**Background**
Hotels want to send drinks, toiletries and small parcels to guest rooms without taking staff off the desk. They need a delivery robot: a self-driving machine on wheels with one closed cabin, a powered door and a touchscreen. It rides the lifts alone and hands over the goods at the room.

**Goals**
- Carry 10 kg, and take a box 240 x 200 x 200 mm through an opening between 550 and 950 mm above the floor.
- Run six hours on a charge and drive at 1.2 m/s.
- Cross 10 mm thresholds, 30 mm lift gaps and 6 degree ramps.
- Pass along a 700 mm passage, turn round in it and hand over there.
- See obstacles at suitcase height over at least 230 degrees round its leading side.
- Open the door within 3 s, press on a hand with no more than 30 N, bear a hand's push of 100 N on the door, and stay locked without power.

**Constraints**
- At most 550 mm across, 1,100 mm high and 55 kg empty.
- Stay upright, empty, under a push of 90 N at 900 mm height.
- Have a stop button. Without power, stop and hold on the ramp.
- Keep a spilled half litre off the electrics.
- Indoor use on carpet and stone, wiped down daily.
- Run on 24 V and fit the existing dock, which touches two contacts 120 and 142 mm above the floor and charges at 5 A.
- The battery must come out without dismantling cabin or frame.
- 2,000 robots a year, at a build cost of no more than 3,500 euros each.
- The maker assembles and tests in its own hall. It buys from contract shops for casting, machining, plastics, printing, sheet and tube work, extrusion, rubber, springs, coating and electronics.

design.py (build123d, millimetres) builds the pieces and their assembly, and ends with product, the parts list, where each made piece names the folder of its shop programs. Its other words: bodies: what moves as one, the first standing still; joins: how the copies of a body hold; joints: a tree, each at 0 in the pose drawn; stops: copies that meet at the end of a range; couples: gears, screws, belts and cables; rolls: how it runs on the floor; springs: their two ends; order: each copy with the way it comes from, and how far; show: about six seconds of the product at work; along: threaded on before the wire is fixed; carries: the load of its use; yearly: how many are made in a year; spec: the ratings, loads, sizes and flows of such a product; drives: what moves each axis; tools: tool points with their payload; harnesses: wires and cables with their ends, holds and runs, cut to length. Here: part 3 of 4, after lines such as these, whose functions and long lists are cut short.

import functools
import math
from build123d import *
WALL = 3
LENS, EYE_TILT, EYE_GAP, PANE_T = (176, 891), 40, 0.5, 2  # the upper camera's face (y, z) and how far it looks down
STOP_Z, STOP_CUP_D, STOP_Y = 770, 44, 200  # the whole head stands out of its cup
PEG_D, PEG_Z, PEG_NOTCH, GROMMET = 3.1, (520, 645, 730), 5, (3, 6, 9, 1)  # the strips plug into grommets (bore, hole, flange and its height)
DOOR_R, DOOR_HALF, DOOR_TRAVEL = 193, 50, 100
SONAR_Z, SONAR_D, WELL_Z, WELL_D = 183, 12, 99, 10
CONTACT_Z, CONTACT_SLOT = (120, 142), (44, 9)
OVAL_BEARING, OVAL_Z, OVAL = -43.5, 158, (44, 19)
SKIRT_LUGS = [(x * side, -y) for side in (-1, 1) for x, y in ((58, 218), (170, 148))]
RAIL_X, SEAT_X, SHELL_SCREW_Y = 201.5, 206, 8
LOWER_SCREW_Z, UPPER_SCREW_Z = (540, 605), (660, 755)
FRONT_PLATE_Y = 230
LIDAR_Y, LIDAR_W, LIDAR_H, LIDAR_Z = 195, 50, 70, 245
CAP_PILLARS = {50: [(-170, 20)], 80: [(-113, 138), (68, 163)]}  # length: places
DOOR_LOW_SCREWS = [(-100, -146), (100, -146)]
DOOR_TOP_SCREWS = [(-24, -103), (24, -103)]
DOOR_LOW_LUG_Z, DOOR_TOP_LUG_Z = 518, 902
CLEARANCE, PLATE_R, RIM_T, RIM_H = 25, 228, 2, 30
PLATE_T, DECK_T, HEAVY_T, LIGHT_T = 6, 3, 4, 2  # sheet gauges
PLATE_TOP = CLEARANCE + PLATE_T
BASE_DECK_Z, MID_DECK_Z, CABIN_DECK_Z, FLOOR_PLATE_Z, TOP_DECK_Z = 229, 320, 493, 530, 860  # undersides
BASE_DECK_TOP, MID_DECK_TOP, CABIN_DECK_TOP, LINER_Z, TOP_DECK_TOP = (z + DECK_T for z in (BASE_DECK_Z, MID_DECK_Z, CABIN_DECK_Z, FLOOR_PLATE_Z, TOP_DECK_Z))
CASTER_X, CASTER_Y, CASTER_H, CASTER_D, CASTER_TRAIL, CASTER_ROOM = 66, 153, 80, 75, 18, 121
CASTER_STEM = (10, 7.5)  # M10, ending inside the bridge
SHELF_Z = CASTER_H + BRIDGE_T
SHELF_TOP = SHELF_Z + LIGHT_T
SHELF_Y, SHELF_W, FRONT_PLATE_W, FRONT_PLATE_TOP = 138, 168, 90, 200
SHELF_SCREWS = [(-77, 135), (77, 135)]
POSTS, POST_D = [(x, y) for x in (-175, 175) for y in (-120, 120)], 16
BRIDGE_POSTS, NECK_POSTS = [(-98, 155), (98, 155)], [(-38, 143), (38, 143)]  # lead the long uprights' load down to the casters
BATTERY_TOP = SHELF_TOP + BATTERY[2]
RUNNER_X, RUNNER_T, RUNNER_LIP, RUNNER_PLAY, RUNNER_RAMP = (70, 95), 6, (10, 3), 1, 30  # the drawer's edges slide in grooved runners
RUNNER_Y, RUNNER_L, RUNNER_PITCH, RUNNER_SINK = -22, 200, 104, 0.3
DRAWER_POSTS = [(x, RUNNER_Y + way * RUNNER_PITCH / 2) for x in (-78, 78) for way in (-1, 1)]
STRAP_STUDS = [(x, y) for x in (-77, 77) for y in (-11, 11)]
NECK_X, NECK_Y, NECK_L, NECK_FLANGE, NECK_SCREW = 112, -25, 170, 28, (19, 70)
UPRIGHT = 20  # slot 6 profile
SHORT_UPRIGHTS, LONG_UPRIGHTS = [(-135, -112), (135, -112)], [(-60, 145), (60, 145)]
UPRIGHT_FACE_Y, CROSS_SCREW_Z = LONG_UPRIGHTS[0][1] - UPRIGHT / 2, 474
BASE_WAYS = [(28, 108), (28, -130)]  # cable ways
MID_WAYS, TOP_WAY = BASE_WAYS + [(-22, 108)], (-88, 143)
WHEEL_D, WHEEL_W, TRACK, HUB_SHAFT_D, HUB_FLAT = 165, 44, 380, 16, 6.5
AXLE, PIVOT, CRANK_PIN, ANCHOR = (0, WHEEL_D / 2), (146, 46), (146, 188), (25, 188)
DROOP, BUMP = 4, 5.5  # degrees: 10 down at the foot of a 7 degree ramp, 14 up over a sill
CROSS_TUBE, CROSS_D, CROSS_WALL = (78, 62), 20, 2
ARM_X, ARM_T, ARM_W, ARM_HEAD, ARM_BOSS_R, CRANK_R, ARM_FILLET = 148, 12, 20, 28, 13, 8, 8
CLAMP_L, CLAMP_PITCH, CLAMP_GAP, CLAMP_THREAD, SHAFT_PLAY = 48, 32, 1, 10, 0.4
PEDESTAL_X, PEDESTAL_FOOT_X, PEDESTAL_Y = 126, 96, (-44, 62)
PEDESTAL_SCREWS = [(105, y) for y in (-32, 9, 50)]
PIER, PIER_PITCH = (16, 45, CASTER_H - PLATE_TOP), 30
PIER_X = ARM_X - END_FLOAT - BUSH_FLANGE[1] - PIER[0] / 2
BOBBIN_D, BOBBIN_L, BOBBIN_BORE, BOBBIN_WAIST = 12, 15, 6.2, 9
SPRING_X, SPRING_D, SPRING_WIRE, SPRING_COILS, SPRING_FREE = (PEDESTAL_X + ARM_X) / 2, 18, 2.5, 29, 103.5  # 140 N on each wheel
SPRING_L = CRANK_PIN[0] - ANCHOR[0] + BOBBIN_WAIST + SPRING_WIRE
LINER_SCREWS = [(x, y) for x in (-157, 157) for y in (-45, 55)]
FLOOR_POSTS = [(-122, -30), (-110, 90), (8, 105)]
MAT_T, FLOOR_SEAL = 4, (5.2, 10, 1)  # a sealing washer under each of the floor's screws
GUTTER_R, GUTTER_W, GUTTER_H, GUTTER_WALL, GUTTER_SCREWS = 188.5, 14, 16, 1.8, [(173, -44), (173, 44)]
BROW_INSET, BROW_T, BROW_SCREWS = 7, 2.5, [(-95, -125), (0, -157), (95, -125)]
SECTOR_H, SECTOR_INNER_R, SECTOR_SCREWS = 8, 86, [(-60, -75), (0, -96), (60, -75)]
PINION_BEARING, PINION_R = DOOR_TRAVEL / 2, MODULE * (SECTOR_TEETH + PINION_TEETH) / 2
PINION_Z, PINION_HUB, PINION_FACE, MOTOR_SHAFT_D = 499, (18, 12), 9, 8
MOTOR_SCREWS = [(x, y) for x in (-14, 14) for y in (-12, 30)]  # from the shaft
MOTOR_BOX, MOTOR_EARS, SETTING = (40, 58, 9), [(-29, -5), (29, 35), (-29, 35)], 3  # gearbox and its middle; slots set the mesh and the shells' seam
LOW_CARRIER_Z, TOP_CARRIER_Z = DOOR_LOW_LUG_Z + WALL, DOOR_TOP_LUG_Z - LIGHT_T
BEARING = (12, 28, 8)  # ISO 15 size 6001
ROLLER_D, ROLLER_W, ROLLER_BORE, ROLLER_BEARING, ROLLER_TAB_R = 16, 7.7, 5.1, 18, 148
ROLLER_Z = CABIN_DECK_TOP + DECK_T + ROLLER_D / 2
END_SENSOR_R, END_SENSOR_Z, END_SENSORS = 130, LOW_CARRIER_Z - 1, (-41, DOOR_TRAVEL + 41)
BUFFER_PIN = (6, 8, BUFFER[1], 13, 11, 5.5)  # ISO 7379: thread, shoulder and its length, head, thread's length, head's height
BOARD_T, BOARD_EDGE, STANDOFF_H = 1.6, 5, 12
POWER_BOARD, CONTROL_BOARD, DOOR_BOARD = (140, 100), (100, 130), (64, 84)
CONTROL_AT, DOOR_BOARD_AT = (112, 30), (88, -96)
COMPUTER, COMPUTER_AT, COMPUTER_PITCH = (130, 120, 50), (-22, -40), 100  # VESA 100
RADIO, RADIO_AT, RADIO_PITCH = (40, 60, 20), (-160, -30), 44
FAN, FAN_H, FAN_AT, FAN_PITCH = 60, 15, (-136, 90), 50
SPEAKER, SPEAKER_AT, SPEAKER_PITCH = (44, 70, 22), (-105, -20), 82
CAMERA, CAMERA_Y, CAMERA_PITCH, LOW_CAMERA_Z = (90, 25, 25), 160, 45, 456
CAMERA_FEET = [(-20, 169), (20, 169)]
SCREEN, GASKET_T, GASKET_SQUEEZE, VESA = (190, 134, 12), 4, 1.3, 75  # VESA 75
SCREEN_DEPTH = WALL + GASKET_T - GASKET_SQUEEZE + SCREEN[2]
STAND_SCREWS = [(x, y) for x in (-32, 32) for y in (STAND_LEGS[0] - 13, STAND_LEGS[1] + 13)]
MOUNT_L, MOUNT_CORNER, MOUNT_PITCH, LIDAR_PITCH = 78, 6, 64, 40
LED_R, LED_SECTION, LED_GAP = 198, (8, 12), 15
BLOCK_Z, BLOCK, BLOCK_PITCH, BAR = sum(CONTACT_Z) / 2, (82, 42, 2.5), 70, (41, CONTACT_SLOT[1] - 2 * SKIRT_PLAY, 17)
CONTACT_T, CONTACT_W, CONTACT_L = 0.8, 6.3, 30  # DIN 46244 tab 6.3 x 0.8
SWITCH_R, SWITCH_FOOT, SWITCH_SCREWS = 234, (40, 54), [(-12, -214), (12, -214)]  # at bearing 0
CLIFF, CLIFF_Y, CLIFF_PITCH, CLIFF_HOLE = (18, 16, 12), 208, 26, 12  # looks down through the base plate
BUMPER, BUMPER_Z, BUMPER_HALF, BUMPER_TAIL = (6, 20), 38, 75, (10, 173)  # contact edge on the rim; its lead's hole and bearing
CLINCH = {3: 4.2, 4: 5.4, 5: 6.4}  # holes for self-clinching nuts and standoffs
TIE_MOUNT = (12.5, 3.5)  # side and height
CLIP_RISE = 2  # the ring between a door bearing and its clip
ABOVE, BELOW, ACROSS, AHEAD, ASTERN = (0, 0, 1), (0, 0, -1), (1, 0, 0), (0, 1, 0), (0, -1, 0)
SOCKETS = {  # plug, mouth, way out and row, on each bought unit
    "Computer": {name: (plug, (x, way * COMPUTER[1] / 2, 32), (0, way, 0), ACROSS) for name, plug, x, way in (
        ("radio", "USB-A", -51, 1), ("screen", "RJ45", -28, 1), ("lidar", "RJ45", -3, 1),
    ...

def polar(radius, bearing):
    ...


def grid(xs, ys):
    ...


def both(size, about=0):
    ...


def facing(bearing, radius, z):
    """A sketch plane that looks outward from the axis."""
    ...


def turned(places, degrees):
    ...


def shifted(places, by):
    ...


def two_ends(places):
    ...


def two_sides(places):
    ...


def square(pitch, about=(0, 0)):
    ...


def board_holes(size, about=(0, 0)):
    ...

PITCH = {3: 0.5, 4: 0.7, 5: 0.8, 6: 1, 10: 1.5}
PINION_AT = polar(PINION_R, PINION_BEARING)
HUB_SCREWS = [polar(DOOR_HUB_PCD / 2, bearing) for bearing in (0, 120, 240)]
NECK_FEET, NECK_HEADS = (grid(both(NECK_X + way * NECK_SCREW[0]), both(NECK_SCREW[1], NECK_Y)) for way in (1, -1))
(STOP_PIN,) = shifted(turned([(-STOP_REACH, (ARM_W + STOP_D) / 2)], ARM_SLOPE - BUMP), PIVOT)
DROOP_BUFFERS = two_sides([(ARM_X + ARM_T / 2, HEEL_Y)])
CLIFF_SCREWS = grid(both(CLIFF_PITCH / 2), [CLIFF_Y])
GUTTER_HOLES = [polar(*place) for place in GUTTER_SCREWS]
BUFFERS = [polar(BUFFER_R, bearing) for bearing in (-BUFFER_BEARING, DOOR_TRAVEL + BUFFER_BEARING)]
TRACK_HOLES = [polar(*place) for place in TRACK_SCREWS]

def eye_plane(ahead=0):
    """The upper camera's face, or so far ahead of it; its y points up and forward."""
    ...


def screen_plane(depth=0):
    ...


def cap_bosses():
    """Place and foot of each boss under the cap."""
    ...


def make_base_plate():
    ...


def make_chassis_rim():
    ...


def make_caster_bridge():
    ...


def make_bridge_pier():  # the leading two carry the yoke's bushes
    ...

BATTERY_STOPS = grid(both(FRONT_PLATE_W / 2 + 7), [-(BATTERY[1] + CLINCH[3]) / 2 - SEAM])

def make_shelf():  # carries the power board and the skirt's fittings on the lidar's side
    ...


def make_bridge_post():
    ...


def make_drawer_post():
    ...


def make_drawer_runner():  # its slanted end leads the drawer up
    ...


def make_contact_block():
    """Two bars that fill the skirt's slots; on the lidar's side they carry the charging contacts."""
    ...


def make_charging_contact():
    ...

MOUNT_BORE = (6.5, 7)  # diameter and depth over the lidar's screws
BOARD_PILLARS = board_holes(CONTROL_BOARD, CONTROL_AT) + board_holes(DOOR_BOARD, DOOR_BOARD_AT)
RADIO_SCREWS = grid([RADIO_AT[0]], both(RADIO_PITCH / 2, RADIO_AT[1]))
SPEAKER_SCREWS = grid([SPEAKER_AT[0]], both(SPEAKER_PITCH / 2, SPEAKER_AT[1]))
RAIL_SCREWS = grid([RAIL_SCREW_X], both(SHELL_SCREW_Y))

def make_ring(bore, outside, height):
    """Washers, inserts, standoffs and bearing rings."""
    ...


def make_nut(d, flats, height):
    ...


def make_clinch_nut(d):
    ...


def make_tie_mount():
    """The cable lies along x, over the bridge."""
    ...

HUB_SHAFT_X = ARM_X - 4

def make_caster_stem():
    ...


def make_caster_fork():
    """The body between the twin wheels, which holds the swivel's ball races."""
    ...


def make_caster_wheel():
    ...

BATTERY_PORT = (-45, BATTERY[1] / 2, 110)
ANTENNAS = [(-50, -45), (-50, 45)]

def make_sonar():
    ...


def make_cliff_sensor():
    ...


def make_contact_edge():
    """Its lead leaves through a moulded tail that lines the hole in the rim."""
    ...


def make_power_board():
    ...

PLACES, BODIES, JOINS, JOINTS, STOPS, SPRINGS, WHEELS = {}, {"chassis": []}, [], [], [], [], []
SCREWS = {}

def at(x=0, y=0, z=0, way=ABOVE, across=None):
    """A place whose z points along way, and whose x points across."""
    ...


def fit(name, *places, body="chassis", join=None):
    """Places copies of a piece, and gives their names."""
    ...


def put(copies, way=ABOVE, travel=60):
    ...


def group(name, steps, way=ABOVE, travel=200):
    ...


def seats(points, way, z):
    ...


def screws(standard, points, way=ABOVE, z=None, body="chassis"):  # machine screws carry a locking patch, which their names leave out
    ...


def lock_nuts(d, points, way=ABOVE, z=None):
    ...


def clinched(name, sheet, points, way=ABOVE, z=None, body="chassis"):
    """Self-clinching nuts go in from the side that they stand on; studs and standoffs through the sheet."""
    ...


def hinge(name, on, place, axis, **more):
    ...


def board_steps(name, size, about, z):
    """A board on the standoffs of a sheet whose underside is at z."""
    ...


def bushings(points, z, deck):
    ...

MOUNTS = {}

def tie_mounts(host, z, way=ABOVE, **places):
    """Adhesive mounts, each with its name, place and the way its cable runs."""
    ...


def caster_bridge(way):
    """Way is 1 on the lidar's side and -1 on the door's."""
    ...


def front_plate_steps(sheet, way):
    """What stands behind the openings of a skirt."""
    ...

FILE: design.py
def shelf_steps():
    (shelf,), about = fit("Shelf", at()), (0, SHELF_Y)
    contacts = [at(0, FRONT_PLATE_Y, z, AHEAD, (side, 0, 0)) for z, side in zip(CONTACT_Z, (-1, 1))]
    steps = [*front_plate_steps(shelf, 1), put(fit("Charging contact", *contacts, join=("Contact block-1", "glue")), AHEAD, 40),  # epoxy
             *board_steps("Power board", POWER_BOARD, about, SHELF_Z)]
    steps.insert(1, clinched("standoff", shelf, board_holes(POWER_BOARD, about), z=SHELF_Z))
    return group("shelf", steps) + [screws("ISO7380 M5x8", SHELF_SCREWS, z=SHELF_TOP)]


def battery_drawer():
    (drawer,), feet = fit("Battery drawer", Rot(0, 0, 180)), board_holes(POWER_BOARD, (0, -SHELF_Y))
    steps = [*front_plate_steps(drawer, -1), put(fit("Wheel driver", at(0, -SHELF_Y, SHELF_TOP))), lock_nuts(3, feet, z=SHELF_TOP + 3),
             put(fit("Battery", at(z=SHELF_TOP)), travel=200), put(fit("Battery pad", at(z=BATTERY_TOP), join=("Battery-1", "glue"))),  # self-adhesive
             put(fit("Battery strap", *[at(z=SHELF_TOP, across=(side, 0, 0)) for side in (1, -1)]), travel=200), lock_nuts(4, STRAP_STUDS, z=SHELF_TOP + LIGHT_T)]
    steps[1:1] = [clinched(name, drawer, points, z=SHELF_Z) for name, points in (("stud M3", feet), ("stud M4", STRAP_STUDS), ("standoff", BATTERY_STOPS))]
    return group("battery drawer", steps, ASTERN, 340) + [screws("ISO7380 M5x8", turned(SHELF_SCREWS, 180), z=SHELF_TOP)]


def yoke():
    """Both swing arms on their tube, with the hub motors and the two piers that they pivot in."""
    hinge("swing", "chassis", (0, *PIVOT), (-1, 0, 0), range=[-DROOP, BUMP])  # down into a dip, up over a sill
    (tube,), sole = fit("Cross tube", at(0, *CROSS_TUBE, ACROSS), body="swing"), AXLE[1] - HUB_FLAT - ARM_T
    welded, steps = [put([tube])], []
    for side, wheel in ((1, "right wheel"), (-1, "left wheel")):
        out, inward, x = (side, 0, 0), (-side, 0, 0), side * (ARM_X + ARM_T / 2)
        hinge(wheel, "swing", (side * TRACK / 2, *AXLE), (-1, 0, 0))
        (arm,) = fit("Swing arm", at(x - ARM_T / 2, *AXLE, ACROSS), body="swing", join=(tube, "weld"))  # MAG fillet, in a jig that spaces the arms' inner faces
        hub = at(side * TRACK / 2, *AXLE, out)
        motor = fit("Hub stator", hub, body="swing") + fit("Hub rotor", hub, body=wheel) + fit("Tyre", hub, body=wheel)
        WHEELS.append([wheel, motor[-1]])
        (pier,) = fit("Bridge pier", at(side * PIER_X, PIVOT[0], PLATE_TOP, across=out))
        bushed = [put([pier]), put(fit("Pivot bush", at(side * (PIER_X + PIER[0] / 2), *PIVOT, inward), join=(pier, "press")), out, 20)]
        welded.append(put([arm], out, 20))
        steps += [put(fit("Pivot shaft", at(side * (ARM_X + ARM_T), *PIVOT, inward), body="swing", join=(arm, "press")), out, 40),
                  put(fit("Spring pin", at(side * ARM_X, *CRANK_PIN, inward), body="swing"), inward, 10),
                  screws("ISO7380 M6x25", [(side * (ARM_X - BOBBIN_L), *CRANK_PIN)], inward, body="swing"),
                  put(motor, BELOW, 30),
                  put(fit("Axle clamp", at(x, AXLE[0], sole), body="swing"), BELOW, 20),
                  screws("ISO4762 M5x20", grid([x], both(CLAMP_PITCH / 2)), BELOW, sole, "swing"),
                  *group(f"pier {pier[-1]}", bushed, inward, 25)]
    return group("yoke", welded + steps)


def pedestal_steps(k, side):
    """The spring and the upper stop of the k-th arm: side is 1 on the right and -1 on the left."""
    hand, out, inward = "right" if side > 0 else "left", (side, 0, 0), (-side, 0, 0)
    (pedestal,) = fit(f"{hand.title()} pedestal", at())
    ends = [[side * SPRING_X, y, ANCHOR[1]] for y in both(SPRING_L / 2, (ANCHOR[0] + CRANK_PIN[0]) / 2)]
    (spring,) = fit("Spring", at(*ends[0], AHEAD, BELOW))
    SPRINGS.append({"copy": spring, "from": ["chassis", ends[0]], "to": ["swing", ends[1]]})
    STOPS.extend({"joint": "swing", "at": angle, "between": [f"Swing arm-{k}", f"{stop}-{k}"]} for angle, stop in ((BUMP, "Stop pin"), (-DROOP, "Droop buffer")))
    steps = [put([pedestal]), put(fit("Stop pin", at(side * PEDESTAL_X, *STOP_PIN, inward), join=(pedestal, "weld")), out, 10),  # MAG fillet
             put(fit("Spring pin", at(side * PEDESTAL_X, *ANCHOR, out)), out, 10),
             screws("ISO7380 M6x30", [(side * (PEDESTAL_X + BOBBIN_L), *ANCHOR)], out), lock_nuts(6, [(side * (PEDESTAL_X - HEAVY_T), *ANCHOR)], inward)]
    return [*group(f"{hand} pedestal", steps), screws("ISO7380 M6x10", [(side * x, y) for x, y in PEDESTAL_SCREWS], z=PLATE_TOP + HEAVY_T), put([spring], ABOVE, 30)]


def base():
    runners = [at(x, RUNNER_Y, SHELF_Z - RUNNER_T, across=(x, 0, 0)) for x, _ in DRAWER_POSTS[::2]]
    return [{"put": fit("Base plate", at(z=CLEARANCE))}, put(fit("Chassis rim", at(z=CLEARANCE), join=("Base plate-1", "weld"))),  # MAG stitches
            put(fit("Contact edge", at(), join=("Chassis rim-1", "glue")), (*polar(1, BUMPER_TAIL[1]), 0), 200),  # self-adhesive
            put(fit("Cliff sensor", at(0, CLIFF_Y, PLATE_TOP))), screws("ISO7380 M3x8", CLIFF_SCREWS, z=PLATE_TOP + 3),
            put(fit("Droop buffer", *seats(DROOP_BUFFERS, ABOVE, PLATE_TOP))),
            *yoke(), *caster_bridge(1),
            put(fit("Bridge pier", *seats(grid(both(PIER_X), [-PIVOT[0]]), ABOVE, PLATE_TOP))), *caster_bridge(-1),
            *pedestal_steps(1, 1), *pedestal_steps(2, -1), *shelf_steps(),
            tie_mounts("Caster bridge-2", SHELF_Z, right_motor=(116, -130, AHEAD), left_motor=(-116, -130, AHEAD)),
            put(fit("Drawer post", *seats(DRAWER_POSTS, ABOVE, PLATE_TOP))), screws("ISO10642 M6x16", DRAWER_POSTS, BELOW, CLEARANCE),
            put(fit("Drawer runner", *runners)), screws("ISO10642 M4x16", DRAWER_POSTS, z=SHELF_Z - RUNNER_SINK)]


def base_deck():
    switch = facing(OVAL_BEARING, SWITCH_R, OVAL_Z)
    deck = [put(fit("Base deck", at(z=BASE_DECK_Z))), clinched("nut M5", "Base deck-1", NECK_FEET, BELOW, BASE_DECK_Z), bushings(BASE_WAYS, BASE_DECK_Z, "Base deck-1"),
            put(fit("Keeper", *seats(two_ends(SKIRT_LUGS), ABOVE, BASE_DECK_TOP)), travel=10),
            put(fit("Switch bracket", Rot(0, 0, OVAL_BEARING)), BELOW, 10),
            screws("ISO7380 M3x8", turned(SWITCH_SCREWS, OVAL_BEARING), z=BASE_DECK_TOP),
            put(fit("Power switch", switch.location), switch.z_dir, 40),
            put(fit("Panel nut", switch.offset(-DECK_T - 8).location), -switch.z_dir, 35),
            put(fit("LED strip", at(z=BASE_DECK_TOP), join=("Base deck-1", "glue"))),
            put(fit("Neck post", *seats(NECK_POSTS, ABOVE, BASE_DECK_TOP))), screws("ISO7380 M6x12", NECK_POSTS, BELOW, BASE_DECK_Z),
            tie_mounts("Base deck-1", BASE_DECK_TOP, ring=(56, 152, AHEAD)),
            tie_mounts("Base deck-1", BASE_DECK_Z, BELOW, key=(-88, 70, AHEAD), button=(-92, -65, AHEAD), drive=(88, 45, AHEAD), drawer=(88, -45, AHEAD))]
    lidar = [put(fit("Lidar mount", at(0, LIDAR_Y, BASE_DECK_TOP))), put(fit("Lidar", at(0, LIDAR_Y, LIDAR_Z))),
             screws("ISO4762 M3x10", grid(both(LIDAR_PITCH / 2), [LIDAR_Y]), BELOW, BASE_DECK_TOP + MOUNT_BORE[1])]
    necks = []
    for side in (1, -1):
        (neck,) = fit("Neck", at(side * NECK_X, NECK_Y, BASE_DECK_TOP, across=(side, 0, 0)))
        necks += group(f"neck {neck[-1]}", [put([neck]), clinched("nut M5", neck, [(x, y) for x, y in NECK_HEADS if side * x > 0], BELOW, MID_DECK_Z - DECK_T)])
    return [put(fit("Base post", *[at(x, y, PLATE_TOP) for x, y in POSTS]), travel=200), screws("ISO10642 M6x16", POSTS, BELOW, CLEARANCE),
            *group("base deck", deck), screws("ISO7380 M6x12", POSTS + BRIDGE_POSTS, z=BASE_DECK_TOP),
            *group("lidar", lidar), screws("ISO7380 M3x16", grid(both(MOUNT_PITCH / 2), [LIDAR_Y]), z=LIDAR_Z),
            *necks, screws("ISO7380 M5x10", NECK_FEET, z=BASE_DECK_TOP + DECK_T)]

def middle_deck():
    masts = [at(*place, MID_DECK_TOP + COMPUTER[2]) for place in shifted(ANTENNAS, COMPUTER_AT)] + [at(*RADIO_AT, MID_DECK_TOP + RADIO[2])]
    deck = [put(fit("Middle deck", at(z=MID_DECK_Z))), clinched("standoff", "Middle deck-1", BOARD_PILLARS, z=MID_DECK_Z),
            clinched("nut M3", "Middle deck-1", square(FAN_PITCH, FAN_AT), BELOW, MID_DECK_Z), bushings(MID_WAYS, MID_DECK_Z, "Middle deck-1"),
            tie_mounts("Middle deck-1", MID_DECK_TOP, fan=(-30, 72, ACROSS), bus=(50, -66, AHEAD)),
            put(fit("Computer", at(*COMPUTER_AT, MID_DECK_TOP))), screws("ISO7380 M4x8", square(COMPUTER_PITCH, COMPUTER_AT), BELOW, MID_DECK_Z),
            put(fit("Lift radio", at(*RADIO_AT, MID_DECK_TOP))), screws("ISO7380 M3x8", RADIO_SCREWS, BELOW, MID_DECK_Z),
            put(fit("Antenna", *masts), travel=15),
            put(fit("Fan", at(*FAN_AT, MID_DECK_TOP))), screws("ISO7380 M3x20", square(FAN_PITCH, FAN_AT), z=MID_DECK_TOP + FAN_H),
            put(fit("Short upright", *[at(x, y, MID_DECK_TOP) for x, y in SHORT_UPRIGHTS]) + fit("Long upright", *[at(x, y, MID_DECK_TOP) for x, y in LONG_UPRIGHTS])),
            screws("ISO7380 M5x12", SHORT_UPRIGHTS + LONG_UPRIGHTS, BELOW, MID_DECK_Z)]
    return [*group("middle deck", deck), screws("ISO7380 M5x10", NECK_HEADS, z=MID_DECK_TOP), screws("ISO7380 M6x12", NECK_POSTS, z=MID_DECK_TOP),
            *board_steps("Control board", CONTROL_BOARD, CONTROL_AT, MID_DECK_Z), *board_steps("Door board", DOOR_BOARD, DOOR_BOARD_AT, MID_DECK_Z)]


def carrier_steps(name, z, *nuts):
    """Hub, bearing and carrier, whose underside is at z; nuts: the steps that clinch its nuts in."""
    bearing = at(z=z - BEARING[2])
    return [put(fit("Door hub", at(z=z), body="door")),
            put(fit("Bearing outer ring", bearing, body="door") + fit("Bearing inner ring", bearing), travel=15),
            *group(f"{name.lower()} with nuts", [put(fit(name, at(z=z), body="door")), *nuts], travel=30), screws("ISO7380 M3x8", HUB_SCREWS, z=z + LIGHT_T, body="door")]


def side_rail(side):
    (rail,), out = fit("Side rail", Rot(0, 0, 90 - 90 * side)), (side, 0, 0)
    grommets = fit("Grommet", *[at(side * (RAIL_X - DECK_T / 2), 0, z, out) for z in PEG_Z], join=(rail, "snap"))
    return group(f"rail {rail[-1]}", [put([rail]), put(grommets, out, 10)], travel=60)


def door_drive():
    hinge("door", "chassis", (0, 0, LOW_CARRIER_Z - BEARING[2] / 2), ABOVE, range=[0, DOOR_TRAVEL])  # the worm holds it; buffers stand half a degree beyond
    hinge("pinion", "chassis", (*PINION_AT, CABIN_DECK_Z - 15), ABOVE)
    flat, sensors, motor_z = (*polar(1, PINION_BEARING), 0), [polar(END_SENSOR_R, bearing) for bearing in END_SENSORS], CABIN_DECK_Z - DECK_T
    tabs = {f"{hand} door roller": facing(bearing, ROLLER_TAB_R, ROLLER_Z) for hand, bearing in zip(("left", "right"), both(ROLLER_BEARING))}
    nuts = [clinched(name, "Lower carrier-1", points, z=LOW_CARRIER_Z + LIGHT_T, body="door") for name, points in (("nut M4", DOOR_LOW_SCREWS), ("nut M3", SECTOR_SCREWS))]
    nuts += [clinched("nut M4", "Lower carrier-1", [tab.offset(-LIGHT_T).origin], -tab.z_dir, body="door") for tab in tabs.values()]
    carrier = carrier_steps("Lower carrier", LOW_CARRIER_Z, *nuts)
    for name, tab in tabs.items():
        hinge(name, "door", tab.offset(ROLLER_W / 2).origin, tab.z_dir)
        carrier += [put(fit("Roller washer", tab.location, body="door"), tab.z_dir, 10),
                    put(fit("Door roller", tab.offset(0.95).location, body=name), tab.z_dir, 15),
                    put(fit("Shoulder screw", tab.offset(0.8).location, body="door"), tab.z_dir, 20)]
    carrier += [put(fit("Door sector", at(z=LOW_CARRIER_Z - SECTOR_H), body="door"), BELOW, 30), screws("ISO7380 M3x8", SECTOR_SCREWS, BELOW, LOW_CARRIER_Z - 2.5, "door")]
    motor = [put(fit("Motor plate", at(*PINION_AT, motor_z))),
             put(fit("Door motor", at(*PINION_AT, motor_z)) + fit("Door motor shaft", at(*PINION_AT, motor_z, across=flat), body="pinion"), BELOW),
             screws("ISO7380 M4x10", shifted(MOTOR_SCREWS, PINION_AT), z=CABIN_DECK_Z),
             put(fit("Door pinion", at(*PINION_AT, PINION_Z, across=flat), body="pinion")),
             screws("ISO4026 M4x6", [(*polar(PINION_R + MOTOR_SHAFT_D / 2 - 1 + 6, PINION_BEARING), PINION_Z + PINION_HUB[1] / 2)], flat, body="pinion")]
    deck = [put(fit("Cabin deck", at(z=CABIN_DECK_Z))), clinched("nut M4", "Cabin deck-1", two_sides(RAIL_SCREWS), BELOW, CABIN_DECK_Z),
            clinched("nut M4", "Cabin deck-1", shifted(MOTOR_EARS, PINION_AT), z=CABIN_DECK_TOP),
            clinched("nut M5", "Cabin deck-1", [(x, UPRIGHT_FACE_Y - DECK_T, CROSS_SCREW_Z) for x, _ in LONG_UPRIGHTS], ASTERN),
            put(fit("Sill gutter", at(z=CABIN_DECK_TOP))), screws("ISO7380 M3x6", GUTTER_HOLES, z=CABIN_DECK_TOP + GUTTER_WALL),
            tie_mounts("Cabin deck-1", CABIN_DECK_Z, BELOW, shut=(0, -112, ACROSS), open=(18, 55, AHEAD), drop=(24, -24, AHEAD)),
            put(fit("Door track", at(z=CABIN_DECK_TOP))), screws("ISO7380 M3x8", TRACK_HOLES, z=CABIN_DECK_TOP + DECK_T),
            put(fit("End sensor", *seats(sensors, ABOVE, CABIN_DECK_TOP))), put(fit("End sensor nut", *seats(sensors, ABOVE, CABIN_DECK_TOP)), travel=30),
            put(fit("End sensor nut", *seats(sensors, BELOW, CABIN_DECK_Z)), BELOW, 20),
            put(fit("Door buffer", *seats(BUFFERS, ABOVE, CABIN_DECK_TOP))), put(fit("Buffer pin", *seats(BUFFERS, ABOVE, CABIN_DECK_TOP))),
            lock_nuts(6, BUFFERS, BELOW, CABIN_DECK_Z),
            put(fit("Lower axle", at(z=CABIN_DECK_TOP)) + fit("Floor post", *seats(FLOOR_POSTS, ABOVE, CABIN_DECK_TOP))),
            screws("ISO7380 M5x12", FLOOR_POSTS + [(0, 0)], BELOW, CABIN_DECK_Z),
            *group("lower carrier", carrier, travel=50), put(fit("Bearing shim", at(z=LOW_CARRIER_Z)), travel=20),
            put(fit("E clip", at(z=LOW_CARRIER_Z + CLIP_RISE, across=(0, -1, 0))), (0, 1, 0), 15),
            *group("door motor", motor, BELOW, 40), screws("ISO7380 M4x10", shifted(MOTOR_EARS, PINION_AT), BELOW, motor_z),
            *side_rail(1), *side_rail(-1), screws("ISO7380 M4x10", two_sides(RAIL_SCREWS), z=CABIN_DECK_TOP + DECK_T)]
    return [*group("door drive", deck, travel=420), screws("ISO7380 M5x12", SHORT_UPRIGHTS, z=CABIN_DECK_TOP),
            screws("ISO7380 M5x25", [(x, UPRIGHT_FACE_Y + UPRIGHT, CROSS_SCREW_Z) for x, _ in LONG_UPRIGHTS], AHEAD)]


def camera_steps(bracket, place, back):
    """A depth camera on its bracket; back is the plane that it is screwed to."""
    feet = [Plane(place).from_local_coords((x, y, LIGHT_T)) for x, y in CAMERA_FEET]
    return [put(fit(bracket, place)), clinched("nut M3", f"{bracket}-1", feet, Plane(place).z_dir),
            put(fit("Depth camera", at(*back.origin, tuple(back.y_dir), tuple(-back.x_dir))), back.z_dir, 30),
            screws("ISO7380 M3x6", [tuple(back.from_local_coords((x, 0, -LIGHT_T))) for x in both(CAMERA_PITCH / 2)], -back.z_dir)]


def cabin():
    back, face = screen_plane(SCREEN_DEPTH), screen_plane(SCREEN_DEPTH - SCREEN[2])
    screen = [put(fit("Screen stand", at())), clinched("nut M3", "Screen stand-1", STAND_SCREWS, z=TOP_DECK_TOP + LIGHT_T),
              put(fit("Touch terminal", back.location) + fit("Touch glass", face.location), back.z_dir, 20),
              screws("ISO7380 M4x8", [tuple(back.from_local_coords((x, y, -LIGHT_T))) for x, y in square(VESA)], -back.z_dir),
              put(fit("Screen gasket", face.location, join=("Touch terminal-1", "glue")), back.z_dir, 20)]
    head = [put(fit("Top deck", at(z=TOP_DECK_Z))), clinched("stud M3", "Top deck-1", SPEAKER_SCREWS, z=TOP_DECK_Z),
            put(fit("Upper axle", at(z=TOP_DECK_TOP))), screws("ISO7380 M5x12", [(0, 0)], BELOW, TOP_DECK_Z),
            put(fit("Brow", at())), screws("TAPPING 3.5x13", BROW_SCREWS, BELOW, TOP_DECK_Z),
            *group("upper camera", camera_steps("Upper camera bracket", at(z=TOP_DECK_TOP), eye_plane(-CAMERA[1]))), screws("ISO7380 M3x8", CAMERA_FEET, BELOW, TOP_DECK_Z),
            put(fit("Loudspeaker", at(*SPEAKER_AT, TOP_DECK_TOP))), lock_nuts(3, SPEAKER_SCREWS, z=TOP_DECK_TOP + 3)]
    carrier = carrier_steps("Upper carrier", TOP_CARRIER_Z, clinched("nut M4", "Upper carrier-1", DOOR_TOP_SCREWS, BELOW, TOP_CARRIER_Z, "door"))
    return [*group("lower camera", camera_steps("Lower camera bracket", at(z=CABIN_DECK_Z, way=BELOW), facing(0, CAMERA_Y, LOW_CAMERA_Z)), (0, -1, 0), 60),
            screws("ISO7380 M3x8", turned(CAMERA_FEET, 180), z=CABIN_DECK_TOP),
            put(fit("Floor plate", at(z=FLOOR_PLATE_Z)), travel=350), put(fit("Cabin liner", at()), travel=350),
            put(fit("Sealing washer", *seats(FLOOR_POSTS + [(0, 0)], ABOVE, LINER_Z + WALL))),
            screws("ISO7380 M5x16", FLOOR_POSTS + [(0, 0)], z=LINER_Z + WALL + FLOOR_SEAL[2]),
            put(fit("Liner seal", at(), join=("Cabin liner-1", "glue")), ASTERN, 80),  # self-adhesive
            put(fit("Cabin mat", at(z=LINER_Z + WALL), join=("Cabin liner-1", "rests")), travel=350),
            *group("top deck", head), screws("ISO7380 M5x12", LONG_UPRIGHTS, z=TOP_DECK_TOP), screws("TAPPING 3.5x13", LINER_SCREWS, z=TOP_DECK_TOP),
            *group("upper carrier", carrier, travel=50), put(fit("Bearing shim", at(z=TOP_CARRIER_Z)), travel=30),
            put(fit("E clip", at(z=TOP_CARRIER_Z + CLIP_RISE, across=(0, -1, 0))), (0, 1, 0), 15),
            {"group": "screen", "steps": screen}, {"put": ["@screen"], "path": [[0, 0, 4], [250, 0, 0]]}, screws("ISO7380 M3x8", STAND_SCREWS[1::2], BELOW, TOP_DECK_Z),
            {"put": screws("ISO7380 M3x8", STAND_SCREWS[::2], BELOW, TOP_DECK_Z)["put"], "path": [[0, 0, -40], [0, -300, 0]]},
            put(fit("Door", at(), body="door"), (0, -1, 0), 150),
            screws("ISO7380 M4x8", DOOR_LOW_SCREWS, BELOW, DOOR_LOW_LUG_Z, "door") | {"travel": 50},
            screws("ISO7380 M4x8", DOOR_TOP_SCREWS, z=DOOR_TOP_LUG_Z + WALL, body="door")]


def rail_screws(heights):
    return [screws("ISO7380 M3x8", [(side * SEAT_X, y, z) for y, z in grid(both(SHELL_SCREW_Y), heights)], (side, 0, 0)) for side in (1, -1)]


def covers():
    """From the top down, so that each lower cover comes off by itself."""
    stop = facing(180, STOP_Y, STOP_Z)
    cap = [put(fit("Cap", at())), put(fit("Insert", *[at(*boss, BELOW) for boss in cap_bosses()[:-1]], join=("Cap-1", "press")), BELOW, 20)]  # knurled, and pressed in hot
    cap += [put(fit(f"Cap pillar {length}", *[at(x, y, TOP_DECK_TOP + length, BELOW) for x, y in places]), BELOW, 20) for length, places in CAP_PILLARS.items()]
    upper = [put(fit("Upper shell", at())), put(fit("Camera window", eye_plane(EYE_GAP).location, join=("Upper shell-1", "glue")), -eye_plane().z_dir, 30),
             put(fit("Stop button", stop.location), AHEAD, 50), put(fit("Panel nut", stop.offset(-WALL - 8).location), ASTERN, 35)]
    lower = [put(fit("Door side shell", at())), put(fit("Sensor window", at(), join=("Door side shell-1", "glue")), ASTERN, 30),
             put(fit("Sill seal", at(), join=("Door side shell-1", "glue")), AHEAD, 30)]  # self-adhesive
    steps = [*group("cap", cap), screws("ISO7380 M4x8", [boss[:2] for boss in cap_bosses()[:-1]], BELOW, TOP_DECK_Z),
             *group("upper shell", upper, AHEAD, 260), put(fit("Right cheek", at()), (1, 0, 0), 260), put(fit("Left cheek", at()), (-1, 0, 0), 260), *rail_screws(UPPER_SCREW_Z),
             *group("door side", lower, ASTERN, 260), put(fit("Lidar side shell", at()), AHEAD, 260), *rail_screws(LOWER_SCREW_Z)]
    for k, side in enumerate((1, -1)):
        (strip,) = fit("Side strip", Rot(0, 0, 90 - 90 * side))
        JOINS.extend([strip, f"Grommet-{k * len(PEG_Z) + peg + 1}", "press"] for peg in range(len(PEG_Z)))
        steps.append(put([strip], (side, 0, 0), 20))
    return steps


def skirts():
    """Each half slides under its keepers with its half of the light ring, and takes one screw."""
    steps = []
    for way in (-1, 1):
        turn, out = Rot(0, 0, 90 + 90 * way), (0, way, 0)
        (skirt,) = fit("Skirt", turn)
        half = [put([skirt]), put(fit("Oval cap", turn, join=(skirt, "glue")), (0, -way, 0), 15), put(fit("Light ring", turn), travel=20)]
        steps += group(f"skirt half {skirt[-1]}", half, out, 260) + [screws("ISO7380 M4x8", [(0, way * (FRONT_PLATE_Y + 2), WELL_Z)], out)]
    return steps


ORDER = base() + base_deck() + middle_deck() + door_drive() + cabin() + battery_drawer() + covers() + skirts()


# ---------------------------------------------------------------- wiring
# Pack 24 V 20 Ah -> 20 A fuse -> main relay (its coil through the power switch) -> 24 V. The dock charges at 5 A through a 7.5 A fuse and two diodes.
#   The pack's gauge reports charge, current and temperature over CAN.
# Drive rail 24 V, 12.5 A rated and 30 A for seconds: through the stop relay, which closes once a second relay has charged the rail over 10 ohm.
#   Both coils are fed through the stop button's first contact; its second is wired to the driver's enable input. The controller reads the rail back.
#   The rail feeds the wheel driver (two hub motors with Hall sensors, encoders and brakes; CAN from the control board) and, over 1.5 A, the door board's bridge.
#   The driver's brake outputs hold the brakes off with 0.25 A each; without rail or enable, their springs stop and hold the robot.
# 12 V, 4.1 A: control board; over 3 A the computer with its USB loads; over 1.1 A each the touch terminal and the light ring; over 0.75 A lidar, fan, end sensors and stop loop.
# 5 V, over 0.2 A each: sonars; cliff sensor. The contact edge is read against its end resistor. Cameras and radio: the computer's USB.
SIGNAL = ["white", "yellow", "green", "blue", "grey", "violet", "orange"]


def socket(board, ref):
    return {"board": f"{board} board-1", "ref": ref}


def port(copy, by, place, out, row=None):
    return {"on": copy, "by": by, "at": list(place), "out": list(out)} | ({"row": list(row)} if row is not None else {})


def mounted(name, d):
    """A tie round a bundle of diameter d on one of the mounts."""
    copy, foot, way, along = MOUNTS[name]
    return {"tie": copy, "at": list(foot + way * (TIE_MOUNT[1] + d / 2 + 0.2)), "along": list(along)}


def tied(upright, k, side, z, d):
    """A tie round a bundle and the k-th upright, on that side of it."""
    x, y = (LONG_UPRIGHTS if upright == "Long" else SHORT_UPRIGHTS)[k - 1]
    return {"tie": f"{upright} upright-{k}", "at": list(Vector(x, y, z) + Vector(side) * ((UPRIGHT + d) / 2 + 0.2)), "along": list(ABOVE)}


def wires(a, b, *lines):
    """Pin to like pin, in order: (net, wire, amps), or None for a free pin."""
    return [[line[0], f"{a}.{pin}", f"{b}.{pin}", *line[1:]] for pin, line in enumerate(lines, 1) if line]


def cable(kind, d, a, b, *cores):
    """Cores run from pin to like pin: (net, colour, amps)."""
    listed = [[core[0], str(pin), str(pin), *core[1:]] for pin, core in enumerate(cores, 1) if core]
    return {"kind": kind, "d": d, "from": a, "to": b} | ({"cores": listed} if cores else {"amps": 0.5})


def harness(name, after, ends, runs, holds=None, wires=(), cables=()):
    return {"name": name, "after": after, "ends": ends, "holds": holds or {}, "runs": runs, "wires": list(wires), "cables": list(cables)}


def plugged(copy, name):
    """An end at one of a bought unit's sockets."""
    piece, number = copy.rsplit("-", 1)
    plug, mouth, out, row = SOCKETS[piece][name]
    frame = Plane(PLACES[piece][int(number) - 1] * at(*mouth, out, row))
    return port(copy, plug, frame.origin, frame.z_dir, frame.x_dir)


def sonar_port(k, way):
    return port(f"Sonar-{k}", "M12 4", (0, way * (FRONT_PLATE_Y - 16), SONAR_Z), (0, -way, 0))


def sonar_cable(end, where):
    """The M12 plug is pinned to IEC 60947-5-2: plus on 1, minus on 3."""
    cores = [["SONAR_5V", "1", "1", "brown", 0.02], ["GND", "2", "3", "blue", 0.02], [f"TRIG_{where}", "3", "2", "white", 0.01], [f"ECHO_{where}", "4", "4", "black", 0.01]]
    return {"kind": "4x0.14 cable", "d": 3.2, "from": end, "to": "sonar", "cores": cores}


def motor_lead(k, side):
    hand = "right" if side > 0 else "left"
    cores = [(phase, f"{colour} 1 mm2", 6.3) for phase, colour in zip("UVW", ("yellow", "green", "blue"))]
    cores += [(net, colour, 0.05) for net, colour in zip(("+5V", "GND", "HALL_U", "HALL_V", "HALL_W", "ENCODER_A", "ENCODER_B"), ["red", "black"] + SIGNAL)]
    cores += [("BRAKE_PLUS", "brown", 0.25), ("BRAKE_MINUS", "violet", 0.25)]
    return harness(f"{hand.title()} motor", "@battery drawer",
                   {"motor": port(f"Hub stator-{k}", "lead", (side * HUB_SHAFT_X, *AXLE), (-side, 0, 0)),
                    "driver": plugged("Wheel driver-1", hand)},
                   [["motor", 166, [side * 106, -18, 86], [side * 106, -70, 92], "tie", 70, "driver"]], {"tie": mounted(f"{hand}_motor", 6.8)},
                   cables=[cable("12x0.14 flex cable", 6.8, "motor", "driver", *cores)])  # the motor's own lead, 3 x 1 and 9 x 0.14 mm2


def end_sensor(k, line, run):
    return harness(f"Door {line}", "@door drive",
                   {"sensor": port(f"End sensor-{k}", "lead", (*polar(END_SENSOR_R, END_SENSORS[k - 1]), CABIN_DECK_TOP - 14), BELOW), "board": socket("Door", f"J{k + 2}") | {"keyed": "a label"}},
                   [run], {name: mounted(name, 2.9) for name in MOUNTS if name in run},
                   cables=[cable("3x0.14 cable", 2.9, "sensor", "board", ("SENSOR_12V", "brown", 0.01), ("GND", "blue", 0.01), (f"{line.upper()}_SENSOR", "black", 0.01))])


CAN = [("CAN_H", "yellow", 0.05), ("CAN_L", "green", 0.05), ("GND", "black", 0.05)]
LIDAR_BACK = LIDAR_Y - LIDAR_W / 2
HARNESSES = [
    harness("Battery", "@battery drawer", {"pack": port("Battery-1", "lead", Vector(BATTERY_PORT) + (0, 2, SHELF_TOP), AHEAD, ACROSS), "board": socket("Power", "J1")},
            [["pack", 100, [-52, 112, 175], "board"]],
            wires=wires("pack", "board", ("GND", "AWG12 silicone black", 15), ("BAT", "AWG12 silicone red", 15))),
    harness("Gauge", "@battery drawer", {"pack": plugged("Battery-1", "CAN"), "driver": plugged("Wheel driver-1", "CAN onward")}, [["pack", 80, "driver"]],
            cables=[cable("3x0.14 twisted cable", 3, "driver", "pack", *CAN)]),
    harness("Cliff sensor", "@shelf", {"sensor": port("Cliff sensor-1", "lead", (0, CLIFF_Y, PLATE_TOP + CLIFF[2]), ABOVE), "board": socket("Power", "J6")},
            [["sensor", 130, [0, CLIFF_Y, SHELF_Z], [1, 200, 132], "board"]],
            cables=[cable("3x0.14 cable", 2.9, "board", "sensor", ("CLIFF_5V", "brown", 0.02), ("GND", "blue", 0.02), ("CLIFF", "black", 0.01))]),
    harness("Contact edge", "@shelf",
            {"edge": port("Contact edge-1", "lead", (*polar(PLATE_R - RIM_T - 1, BUMPER_TAIL[1]), BUMPER_Z), (*polar(-1, BUMPER_TAIL[1]), 0)), "board": socket("Power", "J7")},
            [["edge", 145, [12, CLIFF_Y, SHELF_Z], [12, 200, 132], "board"]],
            cables=[cable("2x0.14 cable", 2.7, "board", "edge", ("EDGE", "brown", 0.01), ("GND", "blue", 0.01))]),
    harness("Charge", "@shelf",
            {"minus": port("Charging contact-1", "spade 6.3", (-(BAR[0] + CONTACT_T) / 2, FRONT_PLATE_Y - 10, CONTACT_Z[0]), ASTERN),
             "plus": port("Charging contact-2", "spade 6.3", ((BAR[0] + CONTACT_T) / 2, FRONT_PLATE_Y - 10, CONTACT_Z[1]), ASTERN), "board": socket("Power", "J2")},
            [["minus", 110, [-42, 160, 138], "board"], ["plus", 140, [-25, 160, 150], "board"]],
            wires=[["CHARGE", "plus.1", "board.1", "AWG18 red", 5], ["GND", "minus.1", "board.2", "AWG18 black", 5]]),
    harness("Drive supply", "@battery drawer", {"board": socket("Power", "J3") | {"keyed": "the other gender than the pack's"}, "driver": plugged("Wheel driver-1", "supply")},
            [["board", 145, [72, 95, 190], "drive", 95, "drawer", 135, [70, -95, 190], "driver"]], {name: mounted(name, 8) for name in ("drive", "drawer")},
            wires("board", "driver", ("GND", "AWG12 silicone black", 12.5), ("DRIVE", "AWG12 silicone red", 12.5))),
    motor_lead(1, 1), motor_lead(2, -1),
    harness("Power switch", "@base deck",
            {"board": socket("Power", "J4"), "switch": plugged("Power switch-1", "contacts")},
            [{"via": ["board", 170, [-70, 125, 200], "key", 140, "button", 130, "switch"], "cover": "twisted"}], {name: mounted(name, 3) for name in ("key", "button")},
            wires("board", "switch", ("KEY_FEED", "AWG24 red", 0.1), ("KEY", "AWG24 orange", 0.1))),
    harness("Trunk", "Door board-1",
            {"power": socket("Power", "J5"), "sonar": sonar_port(1, 1), "lidar": port("Lidar-1", "lead", (12, LIDAR_BACK, LIDAR_Z + 10), ASTERN),
             "ring": port("LED strip-1", "lead", (*polar(LED_R - LED_SECTION[0] / 2, 178 - LED_GAP), BASE_DECK_TOP + 6), (*polar(-1, 178 - LED_GAP), 0)),
             **{ref: socket("Control", ref) for ref in ("J1", "J4", "J5", "J9")}},
            [["power", 195, [28, 106, 230], "neck"], ["sonar", 165, [22, 135, 192], [28, 114, 230], "neck"], ["lidar", 95, [22, 120, 264], "neck"],
             ["ring", 35, "deck", 95, [48, 122, 248], "neck"], {"via": ["neck", 120, [*BASE_WAYS[0], 325], "tie"], "cover": "braid"},
             ["tie", 125, [72, 105, 420], "J1"], ["tie", 150, [62, 98, 425], "J4"], ["tie", 150, [85, 112, 425], "J5"], ["tie", 165, [78, 98, 432], "J9"]],
            {"deck": mounted("ring", 3.8), "neck": {"at": [*BASE_WAYS[0], 295], "along": list(ABOVE)}, "tie": tied("Long", 2, ASTERN, 395, 10)},
            wires("power", "J1", ("+12V", "AWG20 yellow", 4.1), ("+5V", "AWG22 orange", 0.1), ("DOOR_24V", "AWG22 red", 0.5), ("STOP", "AWG24 violet", 0.1),
                  ("GND", "AWG20 black", 2.4), ("GND", "AWG20 black", 2.4), ("PACK_SENSE", "AWG24 white", 0.01), ("DOCK_SENSE", "AWG24 grey", 0.01),
                  ("PRECHARGE", "AWG24 green", 0.01), ("RUN", "AWG24 blue", 0.01), ("EDGE", "AWG24 brown", 0.01), ("CLIFF", "AWG24 pink", 0.01)),
            [sonar_cable("J5", "FRONT"), cable("2x0.2 cable", 3.2, "J4", "lidar", ("SENSOR_12V", "brown", 0.3), ("GND", "blue", 0.3)),
             cable("4x0.25 cable", 3.8, "J9", "ring", ("RING_12V", "black", 0.75), None, ("BLUE", "blue", 0.25), ("GREEN", "green", 0.25), ("RED", "red", 0.25))]),
    harness("Bus", "@battery drawer",
            {"driver": plugged("Wheel driver-1", "CAN"), "sonar": sonar_port(2, -1), "J7": socket("Control", "J7"), "J11": socket("Control", "J11")},
            [["driver", 165, [28, -127, 230], "neck"], ["sonar", 135, [20, -145, 196], [28, -134, 230], "neck"], ["neck", 145, [28, -134, 325], [44, -116, 348], "tie"],
             ["tie", 90, [56, -34, 362], "J7"], ["tie", 110, [53, -18, 366], "J11"]],
            {"neck": {"at": [*BASE_WAYS[1], 280], "along": list(ABOVE)}, "tie": mounted("bus", 5.5)},
            cables=[sonar_cable("J11", "BACK"), cable("4x0.14 twisted cable", 3.2, "J7", "driver", *CAN, ("ENABLE", "white", 0.01))]),
    harness("Lidar data", "@middle deck", {"lidar": port("Lidar-1", "lead", (-12, LIDAR_BACK, LIDAR_Z + 10), ASTERN), "computer": plugged("Computer-1", "lidar")},
            [["lidar", 195, [-20, 116, 275], [*MID_WAYS[-1], 322], "computer"]], cables=[cable("Cat6 cable", 4, "lidar", "computer")]),
    harness("Computer", "Door board-1", {"board": socket("Control", "J2"), "computer": plugged("Computer-1", "supply")},
            [["computer", 80, [48, 46, 370], "board"]],
            wires=wires("board", "computer", ("COMPUTER_12V", "AWG22 yellow", 2.1), ("GND", "AWG22 black", 2.1), ("TO_COMPUTER", "AWG26 white", 0.01), ("FROM_COMPUTER", "AWG26 green", 0.01))),
    harness("Fan", "Door board-1", {"board": socket("Control", "J10") | {"keyed": "a red housing"}, "fan": port("Fan-1", "lead", (FAN_AT[0] + FAN / 2, 72, MID_DECK_TOP + 6), ACROSS, AHEAD) | {"pitch": 3}},
            [{"via": ["fan", 80, "tie", 120, [45, 62, 352], "board"], "cover": "twisted"}], {"tie": mounted("fan", 2)},
            wires("board", "fan", ("SENSOR_12V", "AWG26 red", 0.1), ("GND", "AWG26 black", 0.1))),
    harness("Radio", "@middle deck", {"radio": plugged("Lift radio-1", "USB"), "computer": plugged("Computer-1", "radio")},
            [["radio", 145, [-120, 72, 356], "computer"]], cables=[cable("USB cable", 3.5, "radio", "computer")]),
    harness("Door link", "Door board-1", {"control": socket("Control", "J8"), "door": socket("Door", "J1")}, [["control", 80, [95, -45, 372], "door"]],
            wires=wires("control", "door", ("GND", "AWG24 black", 0.5), ("DOOR_24V", "AWG24 red", 0.5), ("SENSOR_12V", "AWG26 brown", 0.02),
                        *[(net, f"AWG26 {colour}", 0.01) for net, colour in zip(("+3V3", "SHUT", "OPEN", "DOOR_A", "DOOR_B", "DOOR_IN1", "DOOR_IN2"), SIGNAL)])),
    harness("Door motor", "@door drive", {"board": socket("Door", "J2"), "motor": plugged("Door motor-1", "motor")},
            [{"via": ["motor", 165, [108, -40, 432], "tie", 80, "board"], "cover": "sleeve"}], {"tie": tied("Short", 2, (-1, 0, 0), 405, 4.5)},
            wires("board", "motor", ("MOTOR_1", "AWG24 red", 0.5), ("MOTOR_2", "AWG24 white", 0.5), ("GND", "AWG26 black", 0.02), ("+3V3", "AWG26 blue", 0.02),
                  ("DOOR_A", "AWG26 yellow", 0.01), ("DOOR_B", "AWG26 green", 0.01))),
    end_sensor(1, "shut", ["sensor", 100, [-58, -108, 464], "shut", 185, [58, -118, 440], "board"]),
    end_sensor(2, "open", ["sensor", 110, [55, 95, 464], "open", 85, "drop", 185, [52, -68, 440], "board"]),
    harness("Lower camera", "@lower camera",
            {"camera": plugged("Depth camera-2", "USB"), "computer": plugged("Computer-1", "lower camera")},
            [["camera", 215, [88, -165, 425], [20, -165, 385], "computer"]], cables=[cable("USB cable", 4, "camera", "computer")]),
    harness("Mast", "@screen",
            {"J3": socket("Control", "J3"), "J6": socket("Control", "J6") | {"keyed": "a yellow housing"}, "usb": plugged("Computer-1", "upper camera"), "lan": plugged("Computer-1", "screen"),
             "stop": plugged("Stop button-1", "contacts"),
             "camera": plugged("Depth camera-1", "USB"),
             "supply": plugged("Touch terminal-1", "supply"), "screen": plugged("Touch terminal-1", "data")},
            [["J3", 155, [95, 150, 385], "foot"], ["J6", 170, [105, 155, 385], "foot"], ["usb", 165, [-20, 85, 372], [-70, 122, 380], "low"],
             ["foot", 125, "waist", 125, "middle"], ["middle", 190, [25, 165, 720], [-25, 150, 735], [-12, 142, 765], "stop"],
             ["foot", 160, [0, 162, 462], "left"], ["lan", 140, [-74, 110, 372], "low", 105, [-76, 158, 465], "left"], ["left", 105, "rise", 105, "high", 105, "top"],
             ["top", 160, [-84, 156, 862], "supply"], ["top", 140, [-88, 148, 862], "screen"], ["top", 120, [-90, 163, 868], "camera"]],
            {name: tied("Long", 2, AHEAD, z, d) for name, z, d in (("foot", 430, 4), ("waist", 550, 3.2), ("middle", 670, 3.2))}
            | {"low": tied("Long", 1, (-1, 0, 0), 415, 7)} | {name: tied("Long", 1, AHEAD, z, 7.5) for name, z in (("left", 510), ("rise", 610), ("high", 710), ("top", 810))},
            wires("J3", "supply", ("TERMINAL_12V", "AWG22 yellow", 0.7), ("GND", "AWG22 black", 0.7))
            + wires("J6", "stop", ("SENSOR_12V", "AWG24 brown", 0.1), ("STOP", "AWG24 violet", 0.1), ("ENABLE", "AWG26 white", 0.01), ("GND", "AWG26 black", 0.01)),
            [cable("USB cable", 4, "usb", "camera"), cable("Cat6 cable", 4, "lan", "screen")]),
    harness("Loudspeaker", "@screen",
            {"speaker": port("Loudspeaker-1", "lead", (SPEAKER_AT[0] + 14, SPEAKER_AT[1] + SPEAKER[1] / 2, TOP_DECK_TOP + 12), AHEAD, ACROSS) | {"pitch": 3}, "terminal": plugged("Touch terminal-1", "speaker")},
            [{"via": ["speaker", 85, "terminal"], "cover": "twisted"}],
            wires=wires("terminal", "speaker", ("SPEAKER_PLUS", "AWG26 red", 0.9), ("SPEAKER_MINUS", "AWG26 black", 0.9))),
]

MADE = {
    ("ABS", "white plastic"): ["Skirt", "Door side shell", "Lidar side shell", "Upper shell", "Right cheek", "Left cheek", "Cap"],
    ("ABS", "black plastic"): ["Side strip", "Brow", "Sill gutter"],
    ("ABS", "light grey plastic"): ["Cabin liner"],
    ("PC-ABS", "#08080c plastic"): ["Door"],
    ("PC-ABS V0", "white plastic"): ["Contact block"],
    ("PC", "#38b8ff plastic"): ["Light ring"],
    ("acrylic", "#e4e4ec plastic"): ["Sensor window"],
    ("acrylic", "black plastic"): ["Camera window"],  # clear to infrared
    ("rubber NBR", "light grey rubber"): ["Oval cap"],
    ("silicone", "light grey rubber"): ["Cabin mat"],
    ("foam", "black rubber"): ["Battery pad", "Screen gasket"],
    ("acetal (POM)", "white plastic"): ["Door sector", "Door roller", "Door track"],
    ("mild steel S235", "black paint"): ["Base plate", "Chassis rim", "Right pedestal", "Left pedestal", "Stop pin", "Swing arm", "Cross tube"],
    ("mild steel S235", "zinc steel"): ["Caster bridge", "Axle clamp", "Base deck", "Switch bracket", "Neck", "Cabin deck", "Motor plate", "Side rail"],
    ("steel DC01", "zinc steel"): ["Shelf", "Battery drawer", "Battery strap", "Lower carrier", "Upper carrier", "Upper camera bracket", "Lower camera bracket", "Screen stand"],
    ("free-cutting steel 11SMnPb30", "zinc steel"): ["Spring pin", "Floor post", "Lower axle", "Upper axle"],
    ("steel C45", "blackened steel"): ["Pivot shaft"],
    ("spring steel", "blackened steel"): ["Spring"],
    ("aluminium 5052-H32", "aluminium"): ["Middle deck", "Floor plate"],
    ("aluminium 5052-H32", "light grey paint"): ["Top deck"],
    ("aluminium 6061-T6", "aluminium"): ["Base post", "Bridge post", "Neck post", "Drawer post", "Bridge pier", "Lidar mount", "Door hub"],
    ("aluminium 6063-T6", "aluminium"): ["Short upright", "Long upright", "Drawer runner"],
    ("phosphor bronze", "bronze"): ["Pivot bush"],
    ("brass C360", "brass"): ["Door pinion"],
    ("brass C260", "nickel"): ["Charging contact"],
    ("FR4", "green plastic"): ["Power board", "Control board", "Door board"],
}


def thread(male, d, start, end, pitch=None):
    return {"male": male, "d": d, "pitch": pitch or PITCH[d], "from": list(start), "to": list(end)}


def taps(d, places, start, end, male=False, pitch=None):
    return [thread(male, d, (*place, start), (*place, end), pitch) for place in places]


def stud(d, start, end, pitch=None):
    return taps(d, [(0, 0)], start, end, True, pitch)


def unit(name, material, finish, grams, threads=()):
    return {"bought": name, "material": material, "finish": finish, "grams": grams, "threads": list(threads)}


HUB_MOTOR = "6.5 inch brushless servo hub motor 24 V 150 W 7 Nm with tyre, Hall sensors, 1024 line encoder and spring-applied brake 5 Nm"
CASTER = "twin-wheel swivel caster 75 mm, 50 kg, with ball races and stem M10"
DOOR_MOTOR = "worm gear motor 24 V 10 W 50:1 with Hall encoder"
TERMINAL = "8 inch touch terminal 12 V 8 W"
SMA = (6.35, 0.706)  # 1/4-36 UNS
BOUGHT = {
    "Hub stator": unit(HUB_MOTOR, "steel", "steel", 1850),
    "Hub rotor": unit(HUB_MOTOR, "aluminium", "aluminium", 1000),
    "Tyre": unit(HUB_MOTOR, "rubber", "black rubber", 420),
    "Caster stem": unit(CASTER, "steel", "zinc steel", 35, stud(CASTER_STEM[0], CASTER_H, CASTER_H + CASTER_STEM[1], 1.5)),
    "Caster fork": unit(CASTER, "steel", "zinc steel", 140),
    "Caster wheel": unit(CASTER, "PA6", "dark grey plastic", 120),
    "Battery": unit("lithium iron phosphate pack 24 V 20 Ah with protection board, thermistor and charge gauge on CAN", "ABS", "#2457a8 plastic", 5000),
    "Wheel driver": unit("two-channel hub servo driver 24 V, 15 A a channel, CAN, with enable input and two brake outputs", "aluminium", "black paint", 430),
    "Computer": unit("navigation computer 12 V 20 W with WLAN and 4G", "aluminium", "dark grey paint", 1100,
                     taps(4, square(COMPUTER_PITCH), 0, 8) + taps(SMA[0], ANTENNAS, COMPUTER[2], COMPUTER[2] + 6, True, SMA[1])),
    "Lift radio": unit("LoRa lift radio 5 V 1 W, USB", "aluminium", "black paint", 80, taps(3, grid([0], both(RADIO_PITCH / 2)), 0, 7) + stud(SMA[0], RADIO[2], RADIO[2] + 6, SMA[1])),
    "Antenna": unit("SMA stub antenna", "ABS", "black plastic", 10, taps(SMA[0], [(0, 0)], 0, 7, pitch=SMA[1])),
    "Fan": unit("fan 60 x 15, 12 V 1 W", "PBT-GF30", "black plastic", 35),
    "Lidar": unit("lidar 270 degrees 10 m, 12 V 3.6 W, Ethernet", "PC", "black plastic", 130, taps(3, grid(both(LIDAR_PITCH / 2), [0]), 0, 6)),
    "Depth camera": unit("stereo depth camera 5 V 2 W, USB", "aluminium", "dark grey paint", 75, [thread(False, 3, (x, 0, 0), (x, 6, 0)) for x in both(CAMERA_PITCH / 2)]),
    "Sonar": unit("ultrasonic sensor M12, 5 V 0.1 W", "PBT-GF30", "dark grey plastic", 15, stud(SONAR_D, 0, -16, 1)),
    "End sensor": unit("inductive proximity sensor M8, range 2 mm, 12 V 0.1 W, NPN", "brass", "nickel", 14, stud(8, END_SENSOR_Z - CABIN_DECK_TOP, -14, 1)),
    "Power switch": unit("latching push switch 16 mm, 24 V 3 A", "brass", "nickel", 22, stud(16, 0, -28, 1)),
    "Stop button": unit("emergency stop switch 16 mm, two opening contacts, 24 V 3 A", "PA6", "#c81e1e plastic", 25, stud(16, 0, -24, 1)),
    "Touch terminal": unit(TERMINAL, "aluminium", "black plastic", 420, taps(4, square(VESA), 0, 7)),
    "Touch glass": unit(TERMINAL, "glass", "#b4c4ff plastic", 90),
    "Loudspeaker": unit("boxed loudspeaker 4 ohm 3 W", "ABS", "black plastic", 70),
    "LED strip": unit("RGB LED strip 12 V 9 W in a silicone sleeve, self-adhesive", "silicone", "white rubber", 130),
    "Door motor": unit(DOOR_MOTOR, "zinc", "zinc steel", 360, taps(4, MOTOR_SCREWS, 0, -8)),
    "Door motor shaft": unit(DOOR_MOTOR, "steel", "steel", 20),
    "Door buffer": unit("rubber sleeve 8 x 15 x 25, 70 Shore A", "rubber", "black rubber", 4),
    "Buffer pin": unit("shoulder screw 8 x 25, M6", "steel", "steel", 18, stud(BUFFER_PIN[0], 0, -BUFFER_PIN[4])),
    "Tie mount": unit("self-adhesive cable tie mount 12.5 x 12.5", "PA6", "white plastic", 0.3),
    "Cable bushing": unit("snap bushing for a 32 mm hole", "PA6", "black plastic", 2.5),
    **{f"Cap pillar {length}": unit(f"hexagon spacer M4 x {length}, male and female", "steel", "zinc steel", length / 3, stud(4, 0, -7) + taps(4, [(0, 0)], length, length - 8)) for length in CAP_PILLARS},
    "Droop buffer": unit("rubber buffer 20 x 20 with stud M6 x 6", "rubber", "black rubber", 12, stud(6, 0, -PLATE_T)),
    "Cliff sensor": unit("infrared cliff sensor 5 V 0.1 W, range 80 mm, NPN", "ABS", "black plastic", 6),
    "Contact edge": unit("self-adhesive switching edge 20 x 6 with 8k2 end resistor", "rubber EPDM", "black rubber", 65),
    **{name: unit(f"self-adhesive pile seal 7 x {height} with a film fin", "felt", "black rubber", 3) for name, height in (("Liner seal", 7.5), ("Sill seal", 5.5))},
    "Sealing washer": unit("bonded sealing washer M5, stainless with EPDM lip", "stainless steel 304", "steel", 0.4),
    "Grommet": unit("rubber grommet, bore 3, for a 6 mm hole", "rubber", "black rubber", 0.2),
    "Shoulder screw": unit("shoulder screw 5 x 8, M4", "steel", "steel", 4, stud(4, 0, -5)),
    "Keeper": unit("shoulder screw 4 x 4, M3", "steel", "steel", 1.5, stud(3, 0, -4)),
    "Bearing shim": unit("DIN 988 support ring 12 x 18 x 2", "steel", "steel", 2),
    "Bearing inner ring": {"bought": "BEARING 6001"},
    "Bearing outer ring": {"bought": "BEARING 6001"},
    **{f"Clinch nut M{d}": {"bought": f"CLINCH M{d}"} for d in CLINCH},

    **{f"Clinch stud M{d}": {"bought": f"STUD M{d}x{STANDOFF_H}"} for d in (3, 4)},
    "Clinch standoff": {"bought": f"STANDOFF M3x{STANDOFF_H}"},
    **{f"Lock nut M{d}": {"bought": f"ISO10511 M{d}"} for d in (3, 4, 6)},
    "Insert": {"bought": "INSERT M4x8"},
    "E clip": {"bought": "DIN6799 9"},
    "Roller washer": {"bought": "ISO7089 M4"},
    "Sonar nut": {"bought": "ISO4035 M12x1"},
    "End sensor nut": {"bought": "ISO4035 M8x1"},
    "Panel nut": {"bought": "ISO4035 M16x1"},
    **{name: {"bought": standard} for name, standard in SCREWS.items()},
}


def placed(name, piece):
    return [place * piece for place in PLACES[name]]


if __name__ == "__main__":
    assembly = Compound(children=[
        PLACES["Base plate"][0] * make_base_plate(),  # Base plate-1
        PLACES["Chassis rim"][0] * make_chassis_rim(),  # Chassis rim-1
        *placed("Caster bridge", make_caster_bridge()),  # Caster bridge
        *placed("Caster stem", make_caster_stem()),  # Caster stem
        *placed("Caster fork", make_caster_fork()),  # Caster fork
        *placed("Caster wheel", make_caster_wheel()),  # Caster wheel
        *placed("Bridge pier", make_bridge_pier()),  # Bridge pier
        *placed("Bridge post", make_bridge_post()),  # Bridge post
        PLACES["Contact edge"][0] * make_contact_edge(),  # Contact edge-1
        PLACES["Cliff sensor"][0] * make_cliff_sensor(),  # Cliff sensor-1
        PLACES["Shelf"][0] * make_shelf(),  # Shelf-1
        *placed("Clinch nut M4", make_clinch_nut(4)),  # Clinch nut M4
        *placed("Clinch nut M3", make_clinch_nut(3)),  # Clinch nut M3
        *placed("Contact block", make_contact_block()),  # Contact block
        *placed("Sonar", make_sonar()),  # Sonar
        *placed("Sonar nut", make_nut(12, 18, 6)),  # Sonar nut
        *placed("Charging contact", make_charging_contact()),  # Charging contact
        PLACES["Power board"][0] * make_power_board(),  # Power board-1
        *placed("Clinch standoff", make_ring(3, CLINCH[3], STANDOFF_H)),  # Clinch standoff
        *placed("Tie mount", make_tie_mount()),  # Tie mount
        *placed("Drawer post", make_drawer_post()),  # Drawer post
        *placed("Drawer runner", make_drawer_runner()),  # Drawer runner
